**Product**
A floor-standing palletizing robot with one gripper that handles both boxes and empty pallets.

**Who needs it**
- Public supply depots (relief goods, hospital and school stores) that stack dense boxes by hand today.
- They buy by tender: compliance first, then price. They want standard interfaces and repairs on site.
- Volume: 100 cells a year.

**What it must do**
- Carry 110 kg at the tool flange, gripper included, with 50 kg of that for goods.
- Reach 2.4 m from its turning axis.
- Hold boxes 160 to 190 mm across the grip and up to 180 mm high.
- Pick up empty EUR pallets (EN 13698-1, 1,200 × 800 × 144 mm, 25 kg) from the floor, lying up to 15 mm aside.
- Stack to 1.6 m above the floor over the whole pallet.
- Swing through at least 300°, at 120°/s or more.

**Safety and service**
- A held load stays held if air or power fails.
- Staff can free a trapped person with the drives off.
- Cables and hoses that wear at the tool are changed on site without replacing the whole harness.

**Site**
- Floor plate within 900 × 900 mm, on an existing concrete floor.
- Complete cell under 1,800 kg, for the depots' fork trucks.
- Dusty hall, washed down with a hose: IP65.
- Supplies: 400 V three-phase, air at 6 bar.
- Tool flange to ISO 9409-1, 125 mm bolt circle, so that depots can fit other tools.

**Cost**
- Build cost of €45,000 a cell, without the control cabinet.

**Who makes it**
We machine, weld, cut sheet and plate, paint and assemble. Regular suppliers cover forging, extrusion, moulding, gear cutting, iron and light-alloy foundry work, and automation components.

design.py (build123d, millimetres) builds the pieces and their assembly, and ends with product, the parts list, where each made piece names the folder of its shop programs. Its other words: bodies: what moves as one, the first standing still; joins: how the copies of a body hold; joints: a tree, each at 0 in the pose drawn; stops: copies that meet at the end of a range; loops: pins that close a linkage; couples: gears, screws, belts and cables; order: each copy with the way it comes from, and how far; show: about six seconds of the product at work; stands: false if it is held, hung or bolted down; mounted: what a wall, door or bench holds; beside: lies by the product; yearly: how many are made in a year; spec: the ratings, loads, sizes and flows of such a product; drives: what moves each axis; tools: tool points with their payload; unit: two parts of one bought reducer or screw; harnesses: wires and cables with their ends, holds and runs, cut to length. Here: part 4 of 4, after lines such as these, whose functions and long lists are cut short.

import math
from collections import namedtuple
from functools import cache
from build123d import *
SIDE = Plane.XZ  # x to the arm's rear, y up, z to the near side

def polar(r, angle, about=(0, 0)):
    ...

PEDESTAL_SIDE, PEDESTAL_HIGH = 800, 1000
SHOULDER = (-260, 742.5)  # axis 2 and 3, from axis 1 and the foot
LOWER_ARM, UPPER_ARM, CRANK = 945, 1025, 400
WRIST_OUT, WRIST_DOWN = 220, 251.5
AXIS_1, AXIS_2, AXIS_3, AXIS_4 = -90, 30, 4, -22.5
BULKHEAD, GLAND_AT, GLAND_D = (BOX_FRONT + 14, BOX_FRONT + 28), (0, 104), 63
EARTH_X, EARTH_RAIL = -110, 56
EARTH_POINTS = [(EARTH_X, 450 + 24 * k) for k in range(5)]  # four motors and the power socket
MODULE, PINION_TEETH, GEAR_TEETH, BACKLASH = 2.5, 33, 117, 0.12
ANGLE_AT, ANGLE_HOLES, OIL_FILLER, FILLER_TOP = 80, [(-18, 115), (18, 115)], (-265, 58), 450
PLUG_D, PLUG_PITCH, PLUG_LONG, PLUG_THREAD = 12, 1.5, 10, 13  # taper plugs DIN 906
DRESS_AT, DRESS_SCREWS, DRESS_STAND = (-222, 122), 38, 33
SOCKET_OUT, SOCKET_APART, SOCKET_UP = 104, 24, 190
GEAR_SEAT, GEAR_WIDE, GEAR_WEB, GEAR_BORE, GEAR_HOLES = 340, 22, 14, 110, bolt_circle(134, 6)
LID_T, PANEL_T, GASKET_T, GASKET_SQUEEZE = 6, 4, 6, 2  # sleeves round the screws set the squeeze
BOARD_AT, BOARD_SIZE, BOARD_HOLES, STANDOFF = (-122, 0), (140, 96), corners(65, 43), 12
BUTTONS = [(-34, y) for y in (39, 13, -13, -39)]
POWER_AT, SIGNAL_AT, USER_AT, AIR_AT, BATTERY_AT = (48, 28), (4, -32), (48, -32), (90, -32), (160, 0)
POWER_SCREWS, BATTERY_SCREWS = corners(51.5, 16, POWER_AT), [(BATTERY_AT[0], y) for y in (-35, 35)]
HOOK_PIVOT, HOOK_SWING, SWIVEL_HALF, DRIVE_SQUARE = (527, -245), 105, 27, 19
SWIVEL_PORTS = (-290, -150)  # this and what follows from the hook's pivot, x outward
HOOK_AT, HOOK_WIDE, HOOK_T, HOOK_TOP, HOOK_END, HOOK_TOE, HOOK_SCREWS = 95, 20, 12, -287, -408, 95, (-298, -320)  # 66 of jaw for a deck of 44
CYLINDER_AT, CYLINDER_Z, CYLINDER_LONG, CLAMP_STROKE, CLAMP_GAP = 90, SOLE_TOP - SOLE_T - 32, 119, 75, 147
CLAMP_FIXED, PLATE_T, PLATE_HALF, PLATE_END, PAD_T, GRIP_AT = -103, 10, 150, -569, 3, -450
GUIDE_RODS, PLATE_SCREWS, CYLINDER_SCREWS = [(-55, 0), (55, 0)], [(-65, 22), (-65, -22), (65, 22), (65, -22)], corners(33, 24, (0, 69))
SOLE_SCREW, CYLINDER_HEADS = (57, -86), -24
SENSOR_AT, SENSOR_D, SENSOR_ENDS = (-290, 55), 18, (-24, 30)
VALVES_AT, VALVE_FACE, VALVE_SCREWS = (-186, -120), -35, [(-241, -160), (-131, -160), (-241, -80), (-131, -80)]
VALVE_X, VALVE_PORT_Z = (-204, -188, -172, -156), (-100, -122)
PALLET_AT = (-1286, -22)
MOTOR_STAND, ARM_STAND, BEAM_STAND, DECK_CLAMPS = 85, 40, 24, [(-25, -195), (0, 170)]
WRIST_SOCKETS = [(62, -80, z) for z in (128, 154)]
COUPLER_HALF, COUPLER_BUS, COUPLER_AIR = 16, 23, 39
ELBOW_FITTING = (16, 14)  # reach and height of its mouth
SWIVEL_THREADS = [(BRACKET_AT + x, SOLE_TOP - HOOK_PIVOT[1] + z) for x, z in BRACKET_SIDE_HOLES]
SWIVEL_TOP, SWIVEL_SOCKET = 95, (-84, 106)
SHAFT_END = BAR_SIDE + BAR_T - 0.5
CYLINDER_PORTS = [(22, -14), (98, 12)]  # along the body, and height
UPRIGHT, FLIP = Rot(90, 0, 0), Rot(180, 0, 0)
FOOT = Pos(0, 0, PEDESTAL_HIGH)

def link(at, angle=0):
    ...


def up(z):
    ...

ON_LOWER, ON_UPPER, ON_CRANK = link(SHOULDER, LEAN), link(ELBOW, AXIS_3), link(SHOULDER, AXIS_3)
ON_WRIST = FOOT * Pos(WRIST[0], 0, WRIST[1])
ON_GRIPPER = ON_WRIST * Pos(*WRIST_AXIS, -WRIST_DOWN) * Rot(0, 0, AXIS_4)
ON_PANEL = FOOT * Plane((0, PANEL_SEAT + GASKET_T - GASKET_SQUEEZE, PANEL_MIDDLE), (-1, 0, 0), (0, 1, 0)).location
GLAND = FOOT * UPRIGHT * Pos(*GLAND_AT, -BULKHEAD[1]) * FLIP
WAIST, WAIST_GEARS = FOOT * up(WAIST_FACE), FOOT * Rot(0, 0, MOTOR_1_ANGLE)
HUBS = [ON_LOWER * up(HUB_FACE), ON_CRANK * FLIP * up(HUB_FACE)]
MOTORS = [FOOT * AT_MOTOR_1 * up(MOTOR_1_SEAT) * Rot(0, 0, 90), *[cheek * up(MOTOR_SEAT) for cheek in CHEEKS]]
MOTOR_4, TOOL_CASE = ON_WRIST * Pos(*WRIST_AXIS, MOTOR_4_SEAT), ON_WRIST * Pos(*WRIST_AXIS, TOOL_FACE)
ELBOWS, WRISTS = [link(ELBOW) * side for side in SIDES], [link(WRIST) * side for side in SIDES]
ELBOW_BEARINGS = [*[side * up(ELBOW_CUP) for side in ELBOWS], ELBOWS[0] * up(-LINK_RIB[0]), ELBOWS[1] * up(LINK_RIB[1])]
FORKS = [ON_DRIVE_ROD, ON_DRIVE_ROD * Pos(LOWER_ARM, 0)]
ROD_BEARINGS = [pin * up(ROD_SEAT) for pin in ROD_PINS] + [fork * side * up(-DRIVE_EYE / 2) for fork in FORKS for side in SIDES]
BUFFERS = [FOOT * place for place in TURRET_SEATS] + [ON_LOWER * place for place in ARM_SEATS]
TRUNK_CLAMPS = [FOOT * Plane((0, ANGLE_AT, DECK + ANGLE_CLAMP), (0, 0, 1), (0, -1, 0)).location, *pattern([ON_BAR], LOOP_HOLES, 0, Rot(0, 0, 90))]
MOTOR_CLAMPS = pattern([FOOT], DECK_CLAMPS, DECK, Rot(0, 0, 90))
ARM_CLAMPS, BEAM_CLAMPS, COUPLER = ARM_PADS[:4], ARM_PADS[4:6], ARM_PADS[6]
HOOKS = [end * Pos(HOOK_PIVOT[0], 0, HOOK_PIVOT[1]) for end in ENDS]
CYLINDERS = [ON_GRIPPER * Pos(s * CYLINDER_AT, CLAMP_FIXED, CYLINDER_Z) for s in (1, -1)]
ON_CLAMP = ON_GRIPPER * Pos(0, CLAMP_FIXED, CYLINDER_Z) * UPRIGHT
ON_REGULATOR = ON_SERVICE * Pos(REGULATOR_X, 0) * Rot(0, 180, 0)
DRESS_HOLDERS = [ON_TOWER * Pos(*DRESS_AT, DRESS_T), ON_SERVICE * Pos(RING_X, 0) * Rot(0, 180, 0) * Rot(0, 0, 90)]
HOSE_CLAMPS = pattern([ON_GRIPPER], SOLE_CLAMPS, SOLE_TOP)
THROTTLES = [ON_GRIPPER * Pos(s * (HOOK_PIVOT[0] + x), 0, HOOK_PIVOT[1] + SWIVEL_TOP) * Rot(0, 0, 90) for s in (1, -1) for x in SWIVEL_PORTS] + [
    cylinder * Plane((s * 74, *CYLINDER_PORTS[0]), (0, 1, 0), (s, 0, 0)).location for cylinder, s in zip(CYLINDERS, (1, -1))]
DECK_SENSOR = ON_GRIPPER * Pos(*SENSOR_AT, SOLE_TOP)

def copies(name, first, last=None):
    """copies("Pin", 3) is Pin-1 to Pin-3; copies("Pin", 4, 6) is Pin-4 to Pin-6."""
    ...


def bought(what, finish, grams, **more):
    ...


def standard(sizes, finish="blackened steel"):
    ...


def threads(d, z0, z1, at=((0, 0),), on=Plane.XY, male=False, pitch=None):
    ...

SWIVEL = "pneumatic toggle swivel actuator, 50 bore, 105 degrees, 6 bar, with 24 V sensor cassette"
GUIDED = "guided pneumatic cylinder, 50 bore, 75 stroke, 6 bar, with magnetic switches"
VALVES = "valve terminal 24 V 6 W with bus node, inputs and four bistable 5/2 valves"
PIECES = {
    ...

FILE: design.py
    "Signal socket": bought("M17 panel socket, 8 poles, 63 V 3.6 A", "chrome", 45, threads=threads(20, 0, -10, male=True, pitch=1.5)),
    "User socket": bought("M23 panel socket with screw terminals, 6 poles, 160 V 7 A", "chrome", 60, threads=threads(20, 0, -10, male=True, pitch=1.5)),
    "Air inlet": bought("bulkhead push-in coupling, 10 bar", "chrome", 50, threads=threads(20, 0, -10, male=True, pitch=1.5)),
    "Brake button": bought("sealed push button M12 x 1 with guard collar, 30 V 2 A", "chrome", 16, threads=threads(12, 0, -8, male=True, pitch=1)),
    "Battery": bought("backup battery pack 7.2 V, primary cells with fuse and diode, in a holder with brass inserts",
                      "black plastic", 260, threads=threads(4, 0, -10, [(0, y) for _, y in BATTERY_SCREWS])),
    "Socket nut": bought("locknut M20 x 1.5", "chrome", 6, threads=threads(20, 0, 4, pitch=1.5)),
    "Button nut": bought("locknut M12 x 1", "chrome", 1.4, threads=threads(12, 0, 3, pitch=1)),
    "Standoff": bought("blind self-clinching standoff M3 x 12", "zinc steel", 0.9, threads=threads(3, STANDOFF, STANDOFF - 8)),
    "Cable gland": bought("split brass cable gland M63 x 1.5 with a ten-hole sealing insert, 48 across", "chrome", 330,
                          threads=threads(GLAND_D, 0, -14, male=True, pitch=1.5)),
    "Turret clamp": bought("rubber-lined cable clamp on a long M8 stud", "zinc steel", 110, threads=threads(8, 0, -8, male=True)),
    "Deck clamp": bought("small rubber-lined cable clamp on a long M8 stud", "zinc steel", 100, threads=threads(8, 0, -8, male=True)),
    "Arm clamp": bought("hinged rubber-lined cable clamp for 18, on a foot with an M8 thread", "zinc steel", 70, threads=threads(8, 0, 15)),
    "Beam clamp": bought("hinged rubber-lined cable clamp for 15, on a foot with an M8 thread", "zinc steel", 45, threads=threads(8, 0, 15)),
    "Dress coupler": bought("coupling block with an M12 feed-through, 5 poles 60 V 4 A, and a push-in union for 8 mm hose", "black plastic", 70, threads=threads(8, 0, 15)),
    "Sole clamp": bought("rubber-lined hose clamp on an M8 stud", "blackened steel", 50, threads=threads(8, 0, -8, male=True)),
    "Dress holder": bought("split cable clamp with trumpet mouths", "black plastic", 55),

    "Swivel unit": bought(SWIVEL, "#85858a paint", 4000, threads=[
        *threads(8, SWIVEL_HALF, SWIVEL_HALF - 14, SWIVEL_THREADS, SIDE), *threads(8, -SWIVEL_HALF, 14 - SWIVEL_HALF, SWIVEL_THREADS, SIDE),
        *threads(10, SWIVEL_TOP, SWIVEL_TOP - 8, [(x, 0) for x in SWIVEL_PORTS], pitch=1)]),
    "Swivel shaft": bought(SWIVEL, "blackened steel", 500,
                           threads=[*threads(8, SHAFT_END, SHAFT_END - 20, on=SIDE), *threads(8, -SHAFT_END, 20 - SHAFT_END, on=SIDE)]),
    "Clamp cylinder": bought(GUIDED, "aluminium", 2100, threads=[
        *threads(8, 0, -18, PLATE_SCREWS, SIDE), *threads(10, 32, 16, [(s * (CYLINDER_AT - SOLE_SCREW[0]), SOLE_SCREW[1] - CLAMP_FIXED) for s in (1, -1)]),
        *threads(10, 74, 68, CYLINDER_PORTS, Plane.YZ, pitch=1), *threads(10, -74, -68, CYLINDER_PORTS, Plane.YZ, pitch=1)]),
    "Clamp yoke": bought(GUIDED, "steel", 2400, threads=threads(8, -CLAMP_GAP, 16 - CLAMP_GAP, PLATE_SCREWS, SIDE)),
    "Valve terminal": bought(VALVES, "#b9b9c2 plastic", 900),
    "Valve": bought(VALVES, "#85858a plastic", 90),
    "Solenoid": bought(VALVES, "#1777a3 plastic", 30),
    "Regulator": bought("pressure regulator 0.5 to 8 bar with check valve and 24 V pressure switch", "#45454a plastic", 160),
    "Throttle": bought("one-way throttle with push-in elbow for 6 mm hose, M10 x 1", "black plastic", 20, threads=threads(10, 0, -6, male=True, pitch=1)),
    "Check valve": bought("pilot-operated check valve with throttle and locking manual vent, for 6 mm hose, M10 x 1", "black plastic", 60, threads=threads(10, 0, -6, male=True, pitch=1)),
    "Deck sensor": bought("optical distance sensor M18 x 1, 100 to 1000 mm, 24 V 1 W", "chrome", 50,
                          threads=threads(SENSOR_D, SENSOR_ENDS[1] - 10, SENSOR_ENDS[0], male=True, pitch=1)),
    "Sensor nut": bought("locknut M18 x 1", "chrome", 7, threads=threads(SENSOR_D, 0, 4, pitch=1)),
    "Pallet": bought("EUR pallet 1200 x 800", "#c8702f paint", 25000, material="pine", prop=True),

    **standard({"Waist O-ring": "ORING 355x3", "Tube O-ring": "ORING 90x3", "Cover O-ring": "ORING 239x3", "Motor O-ring": "ORING 125x3",
                "Wrist motor O-ring": "ORING 105x3", "Tool O-ring": "ORING 119x3", "Hub O-ring": "ORING 189x3"}, "black rubber"),
    # Screws and studs go in with threadlocker; plugs, panel fittings and the motors' screws with thread sealant; the earth screws dry.
    # Hub screws are tightened to 320 N m and flange screws to 75: friction alone then holds 11700 and 1000 N m
    **standard({"Foot bolt": "ISO4017 M24x90", "Foot washer": "ISO7089 M24", "Lid screw": "ISO10642 M6x20"}, "zinc steel"),
    **standard({
        "Panel screw": "ISO4762 M6x16", "Socket screw": "ISO4762 M4x8", "Floor plug": "ISO4026 M8x12",
        "Battery screw": "ISO4762 M4x12", "Board screw": "ISO4762 M3x8", "Earth screw": "ISO4762 M6x12",
        "Waist carrier screw": "ISO4762 M16x60", "Waist case screw": "ISO4762 M12x55", "Gear screw": "ISO4762 M8x25",
        "Pinion screw": "ISO10642 M8x25", "Input screw": "ISO4762 M8x35", "Tool input screw": "ISO4762 M6x30", "Tube screw": "ISO4762 M6x20",
        "Angle screw": "ISO4762 M8x20", "Hub screw": "ISO4762 M16x90 class 12.9", "Hub dowel": "ISO2338 16x40",
        "Stop screw": "ISO4026 M8x16", "Buffer screw": "ISO10642 M6x16", "Keeper screw": "ISO4026 M8x25", "Clamp screw": "ISO10642 M8x30",
        "Horn screw": "ISO10642 M8x80", "Pin screw": "ISO10642 M8x30", "Fork screw": "ISO4762 M12x30",
        "Cover screw": "ISO4762 M10x50", "Motor screw": "ISO4762 M10x30",
        "Wrist motor screw": "ISO4762 M8x30", "Tool case screw": "ISO4762 M6x40", "Flange screw": "ISO4762 M10x30 class 12.9", "Dress screw": "ISO4762 M6x25",
        "Adapter screw": "ISO10642 M10x30", "Dowel": "ISO2338 10x24", "Gripper screw": "ISO4762 M10x25",
        "Valve screw": "ISO4762 M5x16", "Ring screw": "ISO4762 M6x12",
        "Regulator screw": "ISO4762 M6x16", "Bracket screw": "ISO4762 M8x20",
        "Swivel screw": "ISO4762 M8x20", "Shaft screw": "ISO4762 M8x20", "Block screw": "ISO10642 M8x30",
        "Holder screw": "ISO4762 M8x55", "Holder nut": "ISO7040 M8", "Hook washer": "ISO7089 M8", "Hook screw": "ISO4762 M8x25",
        "Cylinder screw": "ISO4762 M8x65", "Sole screw": "ISO4762 M10x25", "Plate screw": "ISO4762 M8x25"}),
    "Oil plug": bought("taper plug DIN 906, M12 x 1.5", "blackened steel", 7, threads=threads(PLUG_D, 0, -PLUG_LONG, male=True, pitch=PLUG_PITCH)),
    "Guide sleeve": bought("hardened bush DIN 179, 26 x 35 x 20", "steel", 68),
    "Earth washer": bought("serrated lock washer DIN 6798 A 6.4", "zinc steel", 0.35),
    "Pinion washer": bought("countersunk shaft end washer for M8, 40 x 6", "blackened steel", 54),
    "Fork washer": bought("shaft end washer 13 x 50 x 6", "blackened steel", 86),
    "Battery washer": bought("bonded sealing washer for M4, 4.5 x 7 x 1", "zinc steel", 0.15),
    "Gasket sleeve": bought("distance sleeve 6.2 x 10 x 4", "zinc steel", 1.5),
    "Shaft washer": bought("shaft end washer 8.4 x 30 x 3", "blackened steel", 15),
}


# ---- What moves as one ----
def reducer_output(size, k=1):
    return [f"{size} carrier-{k}", *copies(f"{size} disc", 2 * k - 1, 2 * k), *copies(f"{size} crankshaft", 3 * k - 2, 3 * k)]


def reducer_case(size, k=1):
    return [f"{size} case-{k}", f"{size} seal-{k}", *copies(f"{size} bearing", 2 * k - 1, 2 * k)]


def motor_case(size, k=1):
    return [*[f"{size} {part}-{k}" for part in ("case", "stator", "brake", "resolver")], *copies(f"{size} bearing", 2 * k - 1, 2 * k)]


def hook_arm(k):
    twice, four_times = ("Hook bar", "Shaft washer", "Shaft screw", "Holder screw", "Holder nut", "Hook"), ("Block screw", "Hook washer", "Hook screw")
    return [f"Swivel shaft-{k}", f"Hook block-{k}", f"Hook holder-{k}",
            *[c for name in twice for c in copies(name, 2 * k - 1, 2 * k)], *[c for name in four_times for c in copies(name, 4 * k - 3, 4 * k)]]


def fork_pivot(k):
    return [*[f"Fork {part}-{k}" for part in ("pin", "bush", "spacer", "washer", "screw")], *copies("Inner ring", 2 * k + 3, 2 * k + 4)]


def every(counts):
    return [c for name, count in counts.items() for c in copies(name, count)]


BODIES = {
    "base": ["Pedestal foot-1", "Base-1", *reducer_output("Waist")],
    "turret": ["Turret-1", "Stop pin-1", "Stop screw-1", "Harness angle-1", "Turret clamp-1", "Tube seal-1",
               "Waist O-ring-1", *reducer_case("Waist"), *reducer_case("Arm", 1), *reducer_case("Arm", 2),
               *motor_case("Motor", 1), *motor_case("Motor", 2), *motor_case("Motor", 3), "Rod pin-1", "Inner ring-1", "Rod nut-1",
               *every({"Waist case screw": 16, "Buffer plate": 4, "Buffer": 4, "Buffer screw": 8, "Horn screw": 2, "Angle screw": 2, "Deck clamp": 2,
                       "Cover O-ring": 2, "Gear cover": 2, "Cover screw": 32, "Oil plug": 5, "Motor O-ring": 3, "Motor screw": 12})],
    "centre gear": ["Centre gear-1", "Waist input-1", *copies("Gear screw", 6)],
    "rotor 1": ["Motor rotor-1", "Pinion-1", "Pinion washer-1", "Pinion screw-1"],
    "rotor 2": ["Motor rotor-2", "Arm input-1", "Input screw-1"],
    "rotor 3": ["Motor rotor-3", "Arm input-2", "Input screw-2"],
    "rotor 4": ["Wrist motor rotor-1", "Tool input-1", "Tool input screw-1"],
    "lower arm": ["Lower arm-1", *reducer_output("Arm", 1), "Hub O-ring-1", "Hub dowel-1",
                  *copies("Buffer plate", 5, 6), *copies("Buffer", 5, 6), *copies("Buffer screw", 9, 12),
                  *every({"Hub screw": 9, "Arm clamp": 3, "Clamp screw": 3, "Elbow cup": 2, "Elbow seal": 2, "Link seal": 1, "Elbow cap": 1})],
    "crank": ["Crank-1", *reducer_output("Arm", 2), "Hub O-ring-2", "Hub dowel-2", *copies("Hub screw", 10, 18), *fork_pivot(1)],
    "drive rod": ["Drive rod-1", *copies("Outer ring", 5, 8)],
    "upper arm": ["Upper arm-1", "Elbow shaft-1", "Link shaft-1", "Link sleeve-1", *fork_pivot(2), "Arm clamp-4", "Dress coupler-1", *copies("Clamp screw", 4, 7),
                  *every({"Beam clamp": 2, "Keeper screw": 4, "Elbow cone": 4, "Elbow nut": 2, "Wrist shaft": 2, "Wrist cone": 2, "Wrist nut": 2})],
    "elbow link": ["Elbow link-1", "Link seal-2", "Elbow cap-2", *copies("Elbow cup", 3, 4), *copies("Pin screw", 4),
                   *copies("Rod pin", 2, 3), *copies("Inner ring", 2, 3), *copies("Rod nut", 2, 3)],
    "rear rod": ["Rear rod-1", *copies("Outer ring", 2), *copies("Rod cap", 2)],
    "front rod": ["Front rod-1", *copies("Outer ring", 3, 4), *copies("Rod cap", 3, 4)],
    "wrist": ["Wrist housing-1", "Rod pin-4", *copies("Pin screw", 5, 6), "Inner ring-4", "Rod nut-4", "Wrist motor O-ring-1", "Tool O-ring-1",
              "Oil plug-6", "Dress plate-1", "Dress holder-1", *motor_case("Wrist motor"), *reducer_case("Tool"),
              *every({"Wrist cup": 2, "Wrist seal": 2, "Wrist cap": 2, "Wrist motor screw": 4, "Tool case screw": 12, "Dress screw": 2})],
    "gripper": ["Tool flange-1", *reducer_output("Tool"), "Oil plug-7", "Adapter-1", "Frame disc-1",
                "Top bar-1", "Centre post-1", "Sole plate-1", "Valve plate-1", "Service plate-1",
                "Valve terminal-1", "Regulator-1", "Dress holder-2", "Fixed plate-1", "Friction pad-1", "Deck sensor-1", "Sensor nut-1",
                *every({"Flange screw": 6, "Adapter screw": 6, "Dowel": 5, "Gripper screw": 6, "Knee bar": 2,
                        "End post": 2, "Side post": 2, "Bottom bar": 2, "Valve": 4, "Solenoid": 4,
                        "Valve screw": 4, "Ring screw": 2, "Regulator screw": 2, "Throttle": 6, "Check valve": 2, "Sole clamp": 2,
                        "Swivel unit": 2, "Swivel bracket": 4, "Bracket screw": 16, "Swivel screw": 16,
                        "Clamp cylinder": 2, "Cylinder screw": 8, "Sole screw": 2, "Plate screw": 8})],
    "right hook": hook_arm(1),
    "left hook": hook_arm(2),
    "clamp plate": ["Moving plate-1", "Friction pad-2", *copies("Clamp yoke", 2), *copies("Plate screw", 9, 16)],
}


def joined(how, host, *others):
    return [[other, host, how] for other in others]


WALLS = [*copies("Pedestal wall", 3), "Pedestal back-1"]
JOINS = [
    # MAG fillet and corner welds
    *joined("weld", "Pedestal foot-1", *WALLS), *joined("weld", "Pedestal top-1", *WALLS), *joined("weld", "Pedestal bar-1", *WALLS[1::2]),
    *[[a, b, "weld"] for a, b in zip(WALLS * 2, [*WALLS[1:], WALLS[0], *copies("Pedestal rib", 4)])],
    *joined("weld", "Sole plate-1", "Centre post-1", *every({"Side post": 2, "End post": 2, "Bottom bar": 2})),
    *joined("weld", "Top bar-1", "Centre post-1", "Frame disc-1", "Valve plate-1", "Service plate-1", *every({"Side post": 2, "Knee bar": 2})),
    *joined("weld", "End post-1", "Knee bar-1"), *joined("weld", "End post-2", "Knee bar-2"), *joined("weld", "Side post-2", "Valve plate-1"),
    *joined("press", "Socket panel-1", *copies("Standoff", 4)),  # clinched: the sheet flows into a groove of each
    *joined("press", "Turret-1", "Rod pin-1", "Tube seal-1"), *joined("press", "Pedestal top-1", *copies("Guide sleeve", 2)),
    *joined("press", "Motor rotor-1", "Pinion-1"), *joined("press", "Tool carrier-1", "Dowel-5"), *[[f"Hub dowel-{k}", f"Arm carrier-{k}", "press"] for k in (1, 2)],
    *joined("press", "Lower arm-1", *every({"Elbow cup": 2, "Elbow seal": 2, "Link seal": 1, "Elbow cap": 1})),
    *joined("press", "Crank-1", "Fork bush-1"),
    *joined("press", "Upper arm-1", "Elbow shaft-1", "Link shaft-1", "Fork bush-2", *copies("Wrist shaft", 2)),
    *joined("press", "Fork pin-1", *copies("Inner ring", 5, 6)), *joined("press", "Fork pin-2", *copies("Inner ring", 7, 8)),
    *joined("press", "Drive rod-1", *BODIES["drive rod"][1:]),
    *joined("press", "Rear rod-1", *BODIES["rear rod"][1:]), *joined("press", "Front rod-1", *BODIES["front rod"][1:]),
    *joined("press", "Elbow link-1", "Link seal-2", "Elbow cap-2", *copies("Elbow cup", 3, 4), *copies("Rod pin", 2, 3)),
    *joined("press", "Wrist housing-1", "Rod pin-4", *every({"Wrist cup": 2, "Wrist seal": 2, "Wrist cap": 2})),
    *joined("press", "Tool flange-1", "Dowel-1"), *joined("press", "Adapter-1", *copies("Dowel", 2, 4)),
    *joined("glue", "Fixed plate-1", "Friction pad-1"), *joined("glue", "Moving plate-1", "Friction pad-2"),
    *[[pad, plate, "glue"] for pad, plate in zip(copies("Buffer", 6), copies("Buffer plate", 6))],  # they come bonded
]


# ---- Joints ----
def point(place, x=0, y=0, z=0):
    return [round(v, 3) for v in (place * Pos(x, y, z)).position]


def way(place, x=0, y=0, z=0):
    return [round(v, 6) for v in ((place * Pos(x, y, z)).position - place.position).normalized()]


def hinge(name, on, moves, place, *limits):
    return {"name": name, "type": "hinge", "on": on, "moves": moves, "at": point(place), "axis": way(place, z=1), **({"range": list(limits)} if limits else {})}


def loop(first, second, place):
    return {"between": [first, second], "at": point(place), "axis": way(place, z=1)}


JOINTS = [
    # The four axes' ranges are the controller's; the stop pin and the buffers of axes 1 to 3 lie just beyond them
    hinge("axis 1", "base", "turret", WAIST, -165 - AXIS_1, 165 - AXIS_1),
    {**hinge("axis 2", "turret", "lower arm", HUBS[0], -40 - AXIS_2, 85 - AXIS_2), "after": {"axis 3": 22.5 - AXIS_3, "axis 4": -90 - AXIS_4}},
    {**hinge("axis 3", "turret", "crank", HUBS[1] * FLIP, -20 - AXIS_3, 120 - AXIS_3), "after": {"axis 2": 50 - AXIS_2, "axis 4": -90 - AXIS_4}},
    # These six pivots don't turn all round: they have no range here because the rods set it
    hinge("elbow", "lower arm", "upper arm", ELBOWS[0]),
    hinge("crank pin", "crank", "drive rod", FORKS[0]),
    hinge("link pivot", "upper arm", "elbow link", ELBOW_BEARINGS[2]),
    hinge("rear rod pin", "turret", "rear rod", ROD_BEARINGS[0]),
    hinge("front rod pin", "elbow link", "front rod", ROD_BEARINGS[2]),
    hinge("wrist pivot", "upper arm", "wrist", WRISTS[0]),
    hinge("axis 4", "wrist", "gripper", TOOL_CASE, -300 - AXIS_4, 300 - AXIS_4),
    hinge("centre gear", "turret", "centre gear", WAIST_GEARS * up(GEAR_SEAT)),
    *[hinge(f"motor {k}", "turret", f"rotor {k}", motor) for k, motor in enumerate(MOTORS, 1)],
    hinge("motor 4", "wrist", "rotor 4", MOTOR_4),
    hinge("right hook", "gripper", "right hook", HOOKS[0] * UPRIGHT, 0, HOOK_SWING),
    hinge("left hook", "gripper", "left hook", HOOKS[1] * UPRIGHT, 0, HOOK_SWING),
    {"name": "clamp", "type": "slide", "on": "gripper", "moves": "clamp plate", "at": point(ON_CLAMP), "axis": way(ON_GRIPPER, y=1), "range": [0, CLAMP_STROKE]},
]


# ---- Order of assembly ----
def put(names, come=None, travel=60, **words):
    return {"put": [names] if isinstance(names, str) else names, **({"from": come, "travel": travel} if come else {}), **words}


def one_by_one(names, come, travel=60):
    return [put(name, come, travel) for name in names]


def group(name, *steps):
    return {"group": name, "steps": list(steps)}


def sealed(name, parts, o_ring, *steps):
    return group(name, put(parts), put(o_ring, in_place="opened"), *steps)


def reducer(size, k=1):
    return [*reducer_case(size, k), *reducer_output(size, k)]


def motor(size, k=1):
    return [*motor_case(size, k), f"{size} rotor-{k}"]


def steps_along(place, *moves):
    return [[round(v, 3) for v in (place * Pos(*move)).position - place.position] for move in moves]


ABOVE, BELOW, NEAR, FAR, FRONT = [0, 0, 1], [0, 0, -1], [0, -1, 0], [0, 1, 0], [-1, 0, 0]
BEFORE, BEHIND = way(ON_GRIPPER, y=-1), way(ON_GRIPPER, y=1)


def buffer_steps(*numbers):
    return [step for k in numbers for step in one_by_one([[f"Buffer plate-{k}", f"Buffer-{k}"], copies("Buffer screw", 2 * k - 1, 2 * k)], way(BUFFERS[k - 1], z=1), 45)]


def shoulder_steps(k, side):
    inside = [-v for v in side]
    return [
        sealed(f"reducer {k + 1}", reducer("Arm", k), f"Cover O-ring-{k}", put([f"Hub O-ring-{k}", f"Hub dowel-{k}"], inside)),
        put(f"@reducer {k + 1}", side, 180), put(copies("Hub screw", 9 * k - 8, 9 * k), side, 200),
        group(f"cover {k}", put(f"Gear cover-{k}"), put(f"Oil plug-{2 * k}", ABOVE), put(f"Oil plug-{2 * k + 1}", BELOW)),
        put(f"@cover {k}", side, 120), put(copies("Cover screw", 16 * k - 15, 16 * k), side, 130),
        sealed(f"motor {k + 1}", motor("Motor", k + 1), f"Motor O-ring-{k + 1}", *one_by_one([f"Arm input-{k}", f"Input screw-{k}"], inside)),
        put(f"@motor {k + 1}", side, 80), put(copies("Motor screw", 4 * k + 1, 4 * k + 4), side, 330)]


def hook_steps(k):
    hook, outward = HOOKS[k - 1], way(HOOKS[k - 1], x=1)
    sides = [(2 * k - 1, way(hook, y=-1)), (2 * k, way(hook, y=1))]
    steps = [group(f"swivel {k}", put([f"Swivel unit-{k}", f"Swivel shaft-{k}"]),
                   *[step for n, side in sides for step in (put(f"Swivel bracket-{n}", side), put(copies("Swivel screw", 4 * n - 3, 4 * n), side))]),
             put(f"@swivel {k}", outward, 300), put(copies("Bracket screw", 8 * k - 7, 8 * k), ABOVE, 130),
             put(copies("Throttle", 2 * k - 1, 2 * k), path=steps_along(ON_GRIPPER, (0, 0, 12), (0, 120, 0)))]
    for n, side in sides:
        steps += one_by_one([f"Hook bar-{n}", f"Shaft washer-{n}", f"Shaft screw-{n}"], side)
    return [*steps, put(f"Hook block-{k}", outward), *[put(copies("Block screw", 2 * n - 1, 2 * n), side) for n, side in sides],
            put(f"Hook holder-{k}", outward), put(copies("Holder screw", 2 * k - 1, 2 * k), outward, 80),
            put(copies("Holder nut", 2 * k - 1, 2 * k), way(hook, x=-1)),
            put(copies("Hook", 2 * k - 1, 2 * k), outward, 120), *[put(copies(name, 4 * k - 3, 4 * k), outward) for name in ("Hook washer", "Hook screw")]]


# Pedestal and gripper frame are machined and painted once they are welded, and the four gear rooms are filled with oil last
ORDER = [
    put("Pedestal foot-1"), *one_by_one(WALLS, ABOVE, 1000), put([*copies("Pedestal rib", 4), "Pedestal bar-1"], ABOVE, 1000), put("Pedestal top-1", ABOVE),
    put(copies("Guide sleeve", 2), ABOVE), *[put(name, path=[[30, 0, 0], [0, 0, 600]]) for name in copies("Turret clamp", 2, 3)],

    sealed("reducer 1", [*reducer("Waist"), "Waist input-1"], "Waist O-ring-1", put("Centre gear-1", ABOVE), put(copies("Gear screw", 6), ABOVE)),
    sealed("cable tube", "Cable tube-1", "Tube O-ring-1"),
    group("waist", put("Turret-1"), put("@reducer 1", BELOW, 100), put([*copies("Waist case screw", 16), "Stop pin-1"], BELOW, 100), put("Stop screw-1", FAR),
          put("Base-1", BELOW, 100), put(copies("Waist carrier screw", 12), BELOW, 280), put("@cable tube", BELOW, 440),
          put(copies("Tube screw", 4), BELOW, 240), put(["Tube seal-1", "Oil plug-1"], ABOVE)),
    put("@waist", ABOVE), *one_by_one(every({"Foot washer": 8, "Foot bolt": 8}), ABOVE, 150),
    put("Rod pin-1", FAR), put(copies("Horn screw", 2), NEAR, 100), *buffer_steps(1, 2, 3, 4),
    put("Harness angle-1", ABOVE), put(copies("Angle screw", 2), ABOVE, 80), put("Turret clamp-1", NEAR, 30), *one_by_one(copies("Deck clamp", 2), ABOVE, 30),
    sealed("motor 1", motor("Motor"), "Motor O-ring-1", *one_by_one(["Pinion-1", "Pinion washer-1", "Pinion screw-1"], BELOW)),
    put("@motor 1", ABOVE, 100), put(copies("Motor screw", 4), ABOVE, 330),

    group("lower arm", put("Lower arm-1"), *buffer_steps(5, 6),
          put("Elbow seal-1", NEAR), put("Elbow cup-1", NEAR), put("Elbow seal-2", FAR), put("Elbow cup-2", FAR)),
    group("crank", put("Crank-1"), put("Fork bush-1", FAR)),
    put("@lower arm", path=steps_along(ON_LOWER, (0, 0, -20), (450, 0, 0))), put("@crank", way(link(SHOULDER, 35), x=1), 500),
    *shoulder_steps(1, NEAR), *shoulder_steps(2, FAR),

    group("upper arm", put("Upper arm-1"), put("Fork bush-2", FAR)),
    put("@upper arm", ABOVE, 200),
    put("Elbow shaft-1", NEAR, 100), put("Link shaft-1", FAR, 170),  # the press backs on the first shaft's bare end for the second
    *one_by_one(["Elbow cone-1", "Elbow nut-1", "Elbow cap-1"], NEAR, 100),
    *one_by_one(["Elbow cone-2", "Link sleeve-1", "Link seal-1"], FAR, 170), put(copies("Keeper screw", 2), way(ON_UPPER, y=-1), 52),
    group("drive rod", put("Drive rod-1"), *[put([f"Outer ring-{k}", f"Inner ring-{k}"], FAR) for k in (5, 7)],
          put(copies("Fork spacer", 2), NEAR), *[put([f"Outer ring-{k}", f"Inner ring-{k}"], NEAR) for k in (6, 8)]),
    put("@drive rod", way(ON_CRANK, x=1), 200), put(copies("Fork pin", 2), NEAR, 140), *one_by_one([copies("Fork washer", 2), copies("Fork screw", 2)], FAR, 42),

    sealed("reducer 4", reducer("Tool"), "Tool O-ring-1", *one_by_one(["Dowel-5", "Oil plug-7"], BELOW)),
    sealed("motor 4", motor("Wrist motor"), "Wrist motor O-ring-1", *one_by_one(["Tool input-1", "Tool input screw-1"], BELOW)),
    group("tool flange", put("Tool flange-1"), put("Dowel-1", BELOW)),
    group("wrist", put("Wrist housing-1"), put("Oil plug-6", [1, 0, 0]), put("Wrist seal-1", NEAR),
          put("Wrist cup-1", NEAR), put(["Wrist seal-2", "Rod pin-4"], FAR), put("Wrist cup-2", FAR), put(copies("Pin screw", 5, 6), NEAR),
          put("@reducer 4", BELOW), put(copies("Tool case screw", 12), BELOW, 100), put("@tool flange", BELOW), put(copies("Flange screw", 6), BELOW),
          put("@motor 4", ABOVE, 420), put(copies("Wrist motor screw", 4), ABOVE, 380),
          *one_by_one(["Dress plate-1", "Dress holder-1", copies("Dress screw", 2)], NEAR, 100)),
    put("@wrist", FRONT, 200),
    *[step for k, side in ((1, NEAR), (2, FAR)) for step in one_by_one([f"Wrist {part}-{k}" for part in ("shaft", "cone", "nut", "cap")], side, 90)],
    put(copies("Keeper screw", 3, 4), way(ON_UPPER, y=-1)),
    group("front rod", put("Front rod-1"), put(["Outer ring-3", "Inner ring-3"], NEAR), put(["Outer ring-4", "Inner ring-4"], FAR)),
    group("elbow link", put("Elbow link-1"), *one_by_one([["Rod pin-3", "Elbow cup-3"], "Elbow cone-3", "Link seal-2"], NEAR),
          put(["Rod pin-2", "Elbow cup-4", *copies("Pin screw", 3, 4)], FAR), put(copies("Pin screw", 2), NEAR)),
    group("rear rod", put("Rear rod-1"), *[put([f"Outer ring-{k}", f"Inner ring-{k}"], FAR) for k in (1, 2)]),
    *one_by_one(["@front rod", "Rod nut-4", "Rod cap-4", "@elbow link", "Elbow cone-4", "Elbow nut-2",
                 "Elbow cap-2", "@rear rod", copies("Rod nut", 2), copies("Rod cap", 2)], FAR, 130),
    *one_by_one(["Rod nut-3", "Rod cap-3"], NEAR, 40),

    put("Cable gland-1", FAR, 260), *one_by_one([copies("Earth washer", 5), every({"Earth screw": 5, "Floor plug": 4})], ABOVE, 200),
    group("panel", put("Socket panel-1"), put([*copies("Standoff", 4), "Power socket-1", "Signal socket-1", "User socket-1", "Air inlet-1"], FAR),
          put(copies("Brake button", 4), FAR),
          put(every({"Socket nut": 3, "Button nut": 4}), NEAR), put(["Battery-1", "Measurement board-1"], NEAR), put(copies("Board screw", 4), NEAR),
          put(copies("Battery washer", 2), FAR), put(every({"Socket screw": 4, "Battery screw": 2}), FAR)),
    *one_by_one(["Panel gasket-1", copies("Gasket sleeve", 6), "@panel", copies("Panel screw", 6)], FAR),

    group("fixed plate", put("Fixed plate-1"), put("Friction pad-1", BEHIND)), group("moving plate", put("Moving plate-1"), put("Friction pad-2", BEFORE)),
    group("gripper", put("Sole plate-1"), put(["Centre post-1", *every({"Side post": 2, "End post": 2})], ABOVE), put(copies("Bottom bar", 2), BEFORE, 150),
          *one_by_one([copies("Knee bar", 2), "Top bar-1", "Frame disc-1"], ABOVE, 150), put("Valve plate-1", BEFORE, 100), put("Service plate-1", BEHIND),
          *hook_steps(1), *hook_steps(2),
          *[put([f"Clamp cylinder-{k}", f"Clamp yoke-{k}"], BELOW) for k in (1, 2)],
          put(copies("Cylinder screw", 8), BELOW, 100), put(copies("Sole screw", 2), ABOVE),
          put(["Throttle-5", "Check valve-1"], way(ON_GRIPPER, x=1), 30), put(["Throttle-6", "Check valve-2"], way(ON_GRIPPER, x=-1), 30),
          *one_by_one(["Deck sensor-1", "Sensor nut-1"], BELOW),
          put("@fixed plate", BEFORE), put(copies("Plate screw", 8), BEFORE), put("@moving plate", BEHIND, 100), put(copies("Plate screw", 9, 16), BEHIND, 100),
          put(["Valve terminal-1", *every({"Valve": 4, "Solenoid": 4})], BEFORE, 100), put(copies("Valve screw", 4), BEFORE, 100),
          put(copies("Sole clamp", 2), path=steps_along(ON_GRIPPER, (0, 0, 12), (0, 120, 0))),
          put(["Regulator-1", "Dress holder-2"], BEHIND), put(every({"Ring screw": 2, "Regulator screw": 2}), BEHIND, 80)),
    group("adapter", put("Adapter-1"), put(copies("Dowel", 2, 4), BELOW)),
    *one_by_one(["@adapter", copies("Adapter screw", 6), "@gripper"], BELOW), *one_by_one(copies("Gripper screw", 6), ABOVE, 40),

    put("Arm clamp-1", path=steps_along(ON_LOWER, (0, 0, 30), (350, 0, 0), (0, 0, 200))), put(copies("Arm clamp", 2, 3), NEAR, 240),
    put("Arm clamp-4", path=steps_along(ON_UPPER, (0, 6, 0), (-440, -44, 0), (0, 140, 0))),
    put("Beam clamp-2", path=steps_along(ON_UPPER, (0, 20, 0), (90, 0, 20), (0, 140, 0))),
    put("Dress coupler-1", path=steps_along(ON_UPPER, (0, 4, 0), (-52, -4, 36), (0, 140, 0))), put("Beam clamp-1", way(ON_UPPER, y=1), 140),
    put(copies("Clamp screw", 3), FAR, 40), put(copies("Clamp screw", 4, 7), way(ON_UPPER, y=-1), 40),

    *one_by_one(["Lid gasket-1", copies("Gasket sleeve", 7, 16), "Base lid-1", copies("Lid screw", 10), "Pallet-1"], ABOVE),
]


# ---- Wiring and hoses ----
# The cabinet holds the four servo drives, the brake output, a 24 V 7 Ah battery behind the key switch, and the stop circuit; its stop button has the drives brake, drops the brakes, then opens the contactors.
# 400 V from the drives: power socket, then a screened cable to each motor (9.5 A without end on axes 1 to 3, 3.5 A on axis 4).
# Earth: the socket's leading contact, and each motor cable's earth core with its screen, have a screw of their own on the base's bare rail.
# 24 V from the cabinet: signal socket, then the board. The brake output feeds each brake (0.5 A); its button does so only while the cabinet's key switch is on.
# The board excites each resolver, in one cable with its brake, and sends the angles to the drives; the 7.2 V battery keeps the turns counted.
# 24 V 0.7 A and CAN from the cabinet: user socket, coupler in the upper arm, then the valve terminal, which drives the valves and reads the sensors.
# Air at 6 bar: inlet, 8 mm hose along the arm, coupler, regulator with pressure switch, valve terminal, 6 mm hoses, throttles; no made piece carries it.
# Each swivel unit and cylinder has a valve, and the clamp's two switch together. A check valve on each cylinder holds the grip until opening air comes or its manual vent is opened.
def end(on, by, place, at, out, **ways):
    return {"on": on, "by": by, "at": point(place, *at), "out": way(place, *out), **{k: way(place, *v) if isinstance(v, tuple) else v for k, v in ways.items()}}


def hold(by, place, stand):
    return {"by": by, "at": point(place, z=stand), "along": way(place, x=1)}


def led(place, *points):
    return [point(place, *p) for p in points]


def on_board(ref):
    return {"board": "Measurement board-1", "ref": ref}


def cable(kind, d, start, finish, cores, start_pins=None, finish_pins=None):
    in_turn = range(1, len(cores) + 1)
    return {"kind": kind, "d": d, "from": start, "to": finish,
            "cores": [[net, str(a), str(b), colour, amps] for (net, colour, amps), a, b in zip(cores, start_pins or in_turn, finish_pins or in_turn)]}


def hose(d, start, finish):
    return {"kind": f"PU hose {d}x{d - 2}", "d": d, "from": start, "to": finish}


def motor_cores(k):
    amps = MOTOR_CABLES[k].amps
    return [(f"U{k}", "black", amps), (f"V{k}", "brown", amps), (f"W{k}", "grey", amps), ("PE", "green-yellow", 0)]


def motor_cable(k):
    size = MOTOR_CABLES[k]
    return cable(f"4x{size.mm2} screened robot cable 600 V", size.d, "jackets", f"m{k}", motor_cores(k), range(4 * k - 3, 4 * k + 1), size.pins)


def motor_tails(k):
    """The cores from the end of the jacket: three to the socket, and the earth to the rail."""
    pins = [*[f"power.{3 * k - 3 + n}" for n in (1, 2, 3)], f"earth{k}.1"]
    return [[net, f"jackets.{4 * k - 3 + n}", pin, f"{MOTOR_CABLES[k].mm2} mm2 {colour} flex 600 V", amps]
            for n, ((net, colour, amps), pin) in enumerate(zip(motor_cores(k), pins))]


def earth_lug(k):
    return end(f"Earth screw-{k}", "ring M6", FOOT, (*EARTH_POINTS[k - 1], EARTH_RAIL + 0.7), ACROSS, row=(0, 0, 1))


def resolver_nets(k):
    return ["EXC_P", "EXC_N", f"SIN{k}", f"SIN{k}_RETURN", f"COS{k}", f"COS{k}_RETURN", f"BRK{k}", "0V", "SCREEN"]


def resolver_cable(k):
    cores = list(zip(resolver_nets(k), "white brown green yellow grey pink red blue screen".split(), [0.02] * 6 + [0.5, 0.5, 0]))
    return cable("8x0.25 screened robot cable, twisted pairs", 6.8, f"b{k}", f"r{k}", cores, finish_pins=[*range(1, 9), "shell"])


def bus_cable(start, finish, start_pins=None):
    return cable("4x0.5 screened robot cable, twisted pairs", 6.7, start, finish, BUS_CORES, start_pins)


def coupler_ends(side):
    return {name: end("Dress coupler-1", by, COUPLER, (side * COUPLER_HALF, 0, z), (side, 0, 0))
            for name, by, z in (("bus coupler", "M12 5", COUPLER_BUS), ("air coupler", "fitting", COUPLER_AIR))}


def valve_port(by, x, z):
    return end("Valve terminal-1", by, ON_GRIPPER, (x, VALVE_FACE, z), (0, 1, 0))


INWARD, ACROSS = (0, 0, -1), (1, 0, 0)
BULKHEAD_BACK, POWER_BACK = PANEL_T - 20, PANEL_T - 22
CABINET_CORES = [("+24V_IN", "red", 0.3), ("0V", "black", 2.3), ("TX_P", "white", 0.05), ("TX_N", "blue", 0.05),
                 ("RX_N", "green", 0.05), ("RX_P", "grey", 0.05), ("BRAKE", "orange", 2), ("RELEASE", "violet", 2)]
BUS_CORES = [("DRAIN", "screen", 0), ("SUPPLY", "red", 0.7), ("RETURN", "black", 0.7), ("CAN_H", "white", 0.05), ("CAN_L", "blue", 0.05)]  # M12 by CiA 303-1
MotorCable = namedtuple("MotorCable", "mm2 d amps pins")  # pins of U, V, W and earth: an M23 plug's leading earth is its third place
MOTOR_CABLES = {**dict.fromkeys((1, 2, 3), MotorCable(2.5, 10.1, 9.5, (1, 2, 6, 3))), 4: MotorCable(1, 7.5, 3.5, (1, 2, 3, 4))}
SENSOR_CORES = [("SUPPLY", "brown", 0.05), ("SHUT", "white", 0.01), ("RETURN", "blue", 0.05), ("OPEN", "black", 0.01)]

ARM_HARNESS = {
    "name": "Arm", "after": "Clamp screw-7",
    "ends": {
        "power": end("Power socket-1", "ferrule", ON_PANEL, (*POWER_AT, POWER_BACK), INWARD, row=ACROSS, pitch=6),
        "jackets": {"by": "strip", "at": point(FOOT, -15, 490, 115), "along": [0, 1, 0]},
        **{f"earth{k}": earth_lug(k) for k in (1, 2, 3, 4)},
        "user": end("User socket-1", "screw", ON_PANEL, (*USER_AT, BULKHEAD_BACK), INWARD, row=ACROSS, pitch=2.5),
        "air": end("Air inlet-1", "fitting", ON_PANEL, (*AIR_AT, BULKHEAD_BACK), INWARD),
        **{f"b{k}": {**on_board(f"J{k + 1}"), "keyed": "numbered sleeves"} for k in (1, 2, 3, 4)},
        **{f"{name}{k}": end(f"Motor case-{k}", plug, place, (SOCKET_OUT, s * SOCKET_APART, SOCKET_UP), ACROSS, exit=INWARD, keyed="numbered sleeves")
           for k, place in enumerate(MOTORS, 1) for name, plug, s in (("m", "M23 6", 1), ("r", "M17 12", -1))},
        **{f"{name}4": end("Wrist motor case-1", plug, MOTOR_4, at, ACROSS, exit=(0, 1, 0)) for name, plug, at in zip("rm", ("M17 12", "M17 4"), WRIST_SOCKETS)},
        **coupler_ends(-1)},

    "holds": {
        "base": {"by": "Cable gland-1", "at": point(GLAND, z=8), "along": way(GLAND, z=-1)},
        **{name: hold(f"Turret clamp-{k + 1}", TRUNK_CLAMPS[k], ANGLE_AT) for k, name in enumerate(("turret", "down", "rise"))},
        **{f"deck{k + 1}": hold(f"Deck clamp-{k}", place, MOTOR_STAND) for k, place in enumerate(MOTOR_CLAMPS, 1)},
        **{f"arm{k}": hold(f"Arm clamp-{k}", place, ARM_STAND) for k, place in enumerate(ARM_CLAMPS, 1)},
        "beam": hold("Beam clamp-1", BEAM_CLAMPS[0], BEAM_STAND)},
    "runs": [
        *[[start, long, "base"] for start, long in (("user", 220), ("air", 235), ("b1", 300), ("b2", 285), ("b3", 300), ("b4", 290))],
        ["power", 130, "jackets", 85, "base"], *[["jackets", long, f"earth{k}"] for k, long in enumerate((130, 120, 120, 125), 1)],
        {"via": ["base", 795, *led(FOOT, (0, 220, 60), (0, 170, -60)), "down", 275, "rise"], "cover": "ties"},
        # The 920 along the axis take its twist, 180 degrees a metre; the trunk is clamped with axis 1 at 0
        {"via": ["rise", 1030, "turret"], "cover": "braid"},
        *[["turret", long, *led(FOOT, (70, -20, 495), (180, -55, 470)), plug] for plug, long in (("m1", 335), ("r1", 345))],
        ["turret", 235, "deck2", 420, "m2"], ["deck2", 390, "r2"], ["turret", 205, "deck3", 415, "m3"], ["deck3", 450, "r3"],
        ["turret", 675, *led(FOOT, (-90, -20, 540), (SHOULDER[0], -10, SHOULDER[1] - 30)), "arm1"],
        {"via": ["arm1", 310, "arm2", 115, "arm3"], "cover": "ties"},
        ["arm3", 720, *led(ON_LOWER, (850, 7, -5)), *led(ON_UPPER, (-30, 10, 0), (-190, 85, 0)), "arm4"],
        {"via": ["arm4", 460, "beam"], "cover": "ties"}, ["arm4", 340, "bus coupler"], ["arm4", 380, "air coupler"],
        *[["beam", long, *led(ON_UPPER, (-950, 2, 8), (-UPPER_ARM, 0, 15)), plug] for plug, long in (("m4", 462), ("r4", 435))]],
    "wires": [wire for k in MOTOR_CABLES for wire in motor_tails(k)],
    "cables": [*[motor_cable(k) for k in MOTOR_CABLES], *[resolver_cable(k) for k in MOTOR_CABLES],
               bus_cable("user", "bus coupler", (3, 1, 2, 4, 5)), hose(8, "air", "air coupler")]}

# The loop round axis 4 wears first, so it unplugs under the upper arm's window
DRESS_PACK = {
    "name": "Dress pack", "after": "Clamp screw-7",
    "ends": {**coupler_ends(1), "bus": valve_port("M12 5", -228, -102), "regulator": end("Regulator-1", "fitting", ON_REGULATOR, (20, -24, 13), (0, -1, 0))},
    "holds": {"beam": hold("Beam clamp-2", BEAM_CLAMPS[1], BEAM_STAND),
              **{f"dress{k}": hold(f"Dress holder-{k}", place, DRESS_STAND) for k, place in enumerate(DRESS_HOLDERS, 1)}},
    "runs": [
        ["bus coupler", 110, "beam"], ["air coupler", 160, "beam"],
        ["beam", 450, *led(ON_UPPER, (-950, 4, -12), (-UPPER_ARM, 5, -14)), "dress1"],
        {"via": ["dress1", 970, *led(ON_WRIST, (-330, 130, 100), (-300, 290, -70)), "dress2"], "cover": "spiral"},
        ["dress2", 220, *led(ON_GRIPPER, (-190, 90, -125)), "bus"],
        ["dress2", 255, *led(ON_GRIPPER, (-210, 100, -150)), "regulator"]],
    "cables": [bus_cable("bus coupler", "bus"), hose(8, "air coupler", "regulator")]}

PANEL_HARNESSES = [
    {"name": "Signal", "after": "Board screw-4", "runs": [["socket", 95, "board"]],
     "ends": {"socket": end("Signal socket-1", "solder", ON_PANEL, (*SIGNAL_AT, BULKHEAD_BACK), INWARD, row=ACROSS, pitch=2.5), "board": on_board("J1")},
     "wires": [[net, f"socket.{k}", f"board.{k}", f"AWG22 {colour}", amps] for k, (net, colour, amps) in enumerate(CABINET_CORES, 1)]},
    {"name": "Battery", "after": "Board screw-4", "runs": [{"via": ["pack", 225, "board"], "cover": "twisted"}],
     "ends": {"pack": end("Battery-1", "lead", ON_PANEL, (BATTERY_AT[0] - 30, 0, -30), (-1, 0, 0)), "board": on_board("J6")},
     "wires": [["BAT", "pack.1", "board.1", "AWG24 red", 0.001], ["GND", "pack.2", "board.2", "AWG24 black", 0.001]]},
    {"name": "Brake buttons", "after": "Board screw-4", "runs": [["board", long, f"button{k}"] for k, long in enumerate((55, 50, 70, 100), 1)],
     "ends": {"board": {**on_board("J7"), "keyed": "its short wires reach no other socket"},
              **{f"button{k}": end(f"Brake button-{k}", "solder", ON_PANEL, (*at, BULKHEAD_BACK), INWARD, row=ACROSS, pitch=5) for k, at in enumerate(BUTTONS, 1)}},
     "wires": [[net, f"board.{2 * k - 2 + pin}", f"button{k}.{pin}", f"AWG24 {colour}", 0.5] for k in (1, 2, 3, 4) for pin,
               net, colour in ((1, "KEY", "violet"), (2, f"BRK{k}", "orange"))]},
    {"name": "Earth", "after": "Panel screw-6", "runs": [["socket", 140, "base"]],
     "ends": {"socket": end("Power socket-1", "ferrule", ON_PANEL, (POWER_AT[0] + 38, POWER_AT[1] + 12, POWER_BACK), INWARD), "base": earth_lug(5)},
     "wires": [["PE", "socket.1", "base.1", "6 mm2 green-yellow"]]}]


def sensor_input(x):
    return {**valve_port("M8 4", x, -138), "keyed": "numbered sleeves"}


def sensor_cable(start, finish):
    return cable("4x0.25 cable", 4.8, start, finish, SENSOR_CORES)


def gripper_harness(name, k, valves, inputs, sensor, runs, holds):
    """One end of the gripper: the hoses of its swivel unit and its clamp cylinder, and the cables of the unit's sensor and one more."""
    side, (reach, high) = 1 if k == 1 else -1, ELBOW_FITTING
    (open_y, open_z), (shut_y, shut_z) = CYLINDER_PORTS

    def throttle(n):
        return end(f"Throttle-{n}", "fitting", THROTTLES[n - 1], (reach, 0, high), ACROSS)

    def check_valve(z, out):
        return end(f"Check valve-{k}", "fitting", CYLINDERS[k - 1], (side * (74 + high), shut_y + out * reach, z), (0, out, 0))

    rows = {"port": [valve_port("fitting", VALVE_X[valve], z) for valve in valves for z in VALVE_PORT_Z],
            "drive": [throttle(2 * k - 1), throttle(2 * k), check_valve(open_z, 1), check_valve(shut_z, 1)],
            "pilot": [check_valve(open_z, -1), throttle(k + 4)], "input": [sensor_input(x) for x in inputs],
            "sensor": [end(f"Swivel unit-{k}", "M12 4", HOOKS[k - 1], (SWIVEL_SOCKET[0], 17 * side, SWIVEL_SOCKET[1]), (0, side, 0), exit=(-1, 0, 0)), sensor]}
    return {"name": name, "after": "Regulator screw-2", "runs": [*runs, ["pilot1", shut_y - open_y - 2 * reach, "pilot2"]], "holds": holds,
            "ends": {f"{kind}{n}": e for kind, row in rows.items() for n, e in enumerate(row, 1)},
            "cables": [*[hose(6, f"port{n}", f"drive{n}") for n in (1, 2, 3, 4)], hose(6, "pilot1", "pilot2"),
                       *[sensor_cable(f"input{n}", f"sensor{n}") for n in (1, 2)]]}


GRIPPER_HARNESSES = [
    gripper_harness("Gripper right", 1, (3, 2), (-166, -180), end("Clamp cylinder-1", "lead", CYLINDERS[0], (74, 60, 20), ACROSS), [
        *[[start, long, "sole1"] for start, long in (("port1", 240), ("port2", 220), ("port3", 250), ("port4", 235), ("input1", 200), ("input2", 210))],
        {"via": ["sole1", 152, "sole2"], "cover": "ties"},
        *[["sole2", long, finish] for finish, long in (("drive1", 210), ("drive2", 350), ("sensor1", 370))],
        *[["sole2", long, *led(ON_GRIPPER, (200, 90, -305)), finish] for finish, long in (("drive3", 240), ("drive4", 230), ("sensor2", 315))]],
        {f"sole{k}": hold(f"Sole clamp-{k}", place, ARM_STAND) for k, place in enumerate(HOSE_CLAMPS, 1)}),
    gripper_harness("Gripper left", 2, (1, 0), (-196, -210), end("Deck sensor-1", "M12 4", DECK_SENSOR, (0, 0, SENSOR_ENDS[1]), (0, 0, 1)), [
        ["port1", 145, "drive1"], ["port2", 255, "drive2"], ["input1", 280, "sensor1"], ["input2", 150, "sensor2"],
        *[[f"port{n}", long, *led(ON_GRIPPER, (-200, 82, -270)), f"drive{n}"] for n, long in ((3, 350), (4, 315))]], {})]

PRESSURE_SWITCH = {
    "name": "Pressure switch", "after": "Regulator screw-2", "cables": [sensor_cable("input", "switch")],
    "runs": [["switch", 190, *led(ON_GRIPPER, (-185, 65, -138)), "input"]],
    "ends": {"switch": end("Regulator-1", "lead", ON_REGULATOR, (1, -24, 13), (0, -1, 0)), "input": sensor_input(-152)}}

AIR_SUPPLY = {
    "name": "Air supply", "after": "Regulator screw-2", "runs": [["regulator", 130, "valves"]], "cables": [hose(8, "regulator", "valves")],
    "ends": {"regulator": end("Regulator-1", "fitting", ON_REGULATOR, (-18, -24, 13), (0, -1, 0)), "valves": valve_port("fitting", -224, -132)}}

HARNESSES = [ARM_HARNESS, DRESS_PACK, *PANEL_HARNESSES, AIR_SUPPLY, *GRIPPER_HARNESSES, PRESSURE_SWITCH]


# ---- The show ----
def reach(x, z, **others):
    """Axes 2 and 3 that bring the tool flange to x and z in the arm's plane."""
    wrist = (x + WRIST_OUT - SHOULDER[0], z + WRIST_DOWN - PEDESTAL_HIGH - SHOULDER[1])
    span = math.hypot(*wrist)
    lean = math.degrees(math.atan2(-wrist[0], wrist[1]) - math.acos((LOWER_ARM**2 + span**2 - UPPER_ARM**2) / (2 * LOWER_ARM * span)))
    elbow = polar(LOWER_ARM, 90 + lean)
    dip = math.degrees(math.atan2(elbow[1] - wrist[1], elbow[0] - wrist[0]))
    return {"axis 2": round(lean - AXIS_2, 2), "axis 3": round(dip - AXIS_3, 2), **others}


OVER_PALLET = {"axis 1": round(math.degrees(math.atan2(-PALLET_AT[1], -PALLET_AT[0])), 2)}
OVER_PALLET["axis 4"] = -90 - AXIS_4 - OVER_PALLET["axis 1"]

product = {
    "name": "Four-axis palletizing robot with box and pallet gripper",
    "yearly": 100,
    "pieces": PIECES,
    "bodies": BODIES,
    "joins": JOINS,
    "joints": JOINTS,
    "loops": [loop("drive rod", "upper arm", FORKS[1]), loop("rear rod", "elbow link", ROD_BEARINGS[1]), loop("front rod", "wrist", ROD_BEARINGS[3])],
    "stops": [{"joint": "clamp", "at": at, "between": ["Clamp yoke-1", "Clamp cylinder-1"]} for at in (0, CLAMP_STROKE)],
    "couples": [
        {"follows": "centre gear", "drive": "axis 1", "ratio": -35.6, "between": ["Waist input-1", "Waist crankshaft-1"], "unit": True},
        {"follows": "motor 1", "drive": "centre gear", "ratio": -GEAR_TEETH / PINION_TEETH, "between": ["Pinion-1", "Centre gear-1"]},
        {"follows": "motor 2", "drive": "axis 2", "ratio": 185, "between": ["Arm input-1", "Arm crankshaft-1"], "unit": True},
        {"follows": "motor 3", "drive": "axis 3", "ratio": -185, "between": ["Arm input-2", "Arm crankshaft-4"], "unit": True},
        {"follows": "motor 4", "drive": "axis 4", "ratio": 57, "between": ["Tool input-1", "Tool crankshaft-1"], "unit": True},
    ],
    # Motor torque x ratio x 0.85, within the reducers' ratings; the cylinders at 6 bar
    "drives": [
        {"joint": "axis 1", "by": ["Motor stator-1", "Motor rotor-1"], "rated": 2000, "peak": 5000, "speed": 145, "brake": True},
        {"joint": "axis 2", "by": ["Motor stator-2", "Motor rotor-2"], "rated": 3100, "peak": 7800, "speed": 110, "brake": True},
        {"joint": "axis 3", "by": ["Motor stator-3", "Motor rotor-3"], "rated": 3100, "peak": 7800, "speed": 120, "brake": True},
        {"joint": "axis 4", "by": ["Wrist motor stator-1", "Wrist motor rotor-1"], "rated": 240, "peak": 670, "speed": 400, "brake": True},
        {"joint": "right hook", "by": ["Swivel unit-1", "Swivel shaft-1"], "rated": 60, "peak": 160, "speed": 90},
        {"joint": "left hook", "by": ["Swivel unit-2", "Swivel shaft-2"], "rated": 60, "peak": 160, "speed": 90},
        # One cylinder is named for the pair; rated is their force in closing, and peak in opening
        {"joint": "clamp", "by": ["Clamp cylinder-1", "Clamp yoke-1"], "rated": 1980, "peak": 2350, "speed": 200},
    ],
    # The flange's 110 kg: under 60 of gripper, and 50 of goods between the plates
    "tools": [{"on": "Fixed plate-1", "at": point(ON_GRIPPER, z=GRIP_AT), "payload_kg": 50}],
    "harnesses": HARNESSES,
    "order": ORDER,
    "show": [
        {"move": {**reach(PALLET_AT[0], 1100, **OVER_PALLET), "right hook": 40, "left hook": 40}, "seconds": 1.2},
        {"move": reach(PALLET_AT[0], 726), "seconds": 0.6},
        {"move": {"right hook": 0, "left hook": 0}, "seconds": 0.5},
        {"move": {"right hook": HOOK_SWING, "left hook": HOOK_SWING}, "seconds": 1.2},
        {"move": {**reach(-1700, 1700), "axis 1": 90, "axis 4": -AXIS_4, "clamp": CLAMP_STROKE}, "seconds": 1.2},
        {"move": reach(-1700, 1350), "seconds": 0.5},
        {"move": {"clamp": 15}, "seconds": 0.4},
        {"move": reach(PALLET_AT[0], 1500, **OVER_PALLET), "seconds": 1.2},
        {"move": reach(PALLET_AT[0], 760), "seconds": 0.8},
        {"move": {"clamp": CLAMP_STROKE}, "seconds": 0.4},
    ],
    "stands": False,
    "mounted": ["Pedestal foot-1"],  # by eight M20 anchors, which belong to the floor
    "beside": ["Pallet-1"],
    "spec": {
        "grams": 1490000,
        "volts": 400, "watts": 4000,  # the mean over a cycle, estimated
        "ip": 65,  # the gripper's valves; motors, gear rooms and the base's box are sealed for IP67
        "mates": [["Tool flange-1", "PCD 125"]],
        # A whole pallet on one hook, and the clamp's force on the middle of a plate
        "loads": [{"on": "Hook-1", "newtons": 250, "way": BELOW, "at": point(HOOKS[0], 0, HOOK_AT, HOOK_END + HOOK_T / 2)},
                  {"on": "Fixed plate-1", "newtons": 1980, "way": BEFORE, "at": point(ON_GRIPPER, 0, CLAMP_FIXED, GRIP_AT)}]},
}
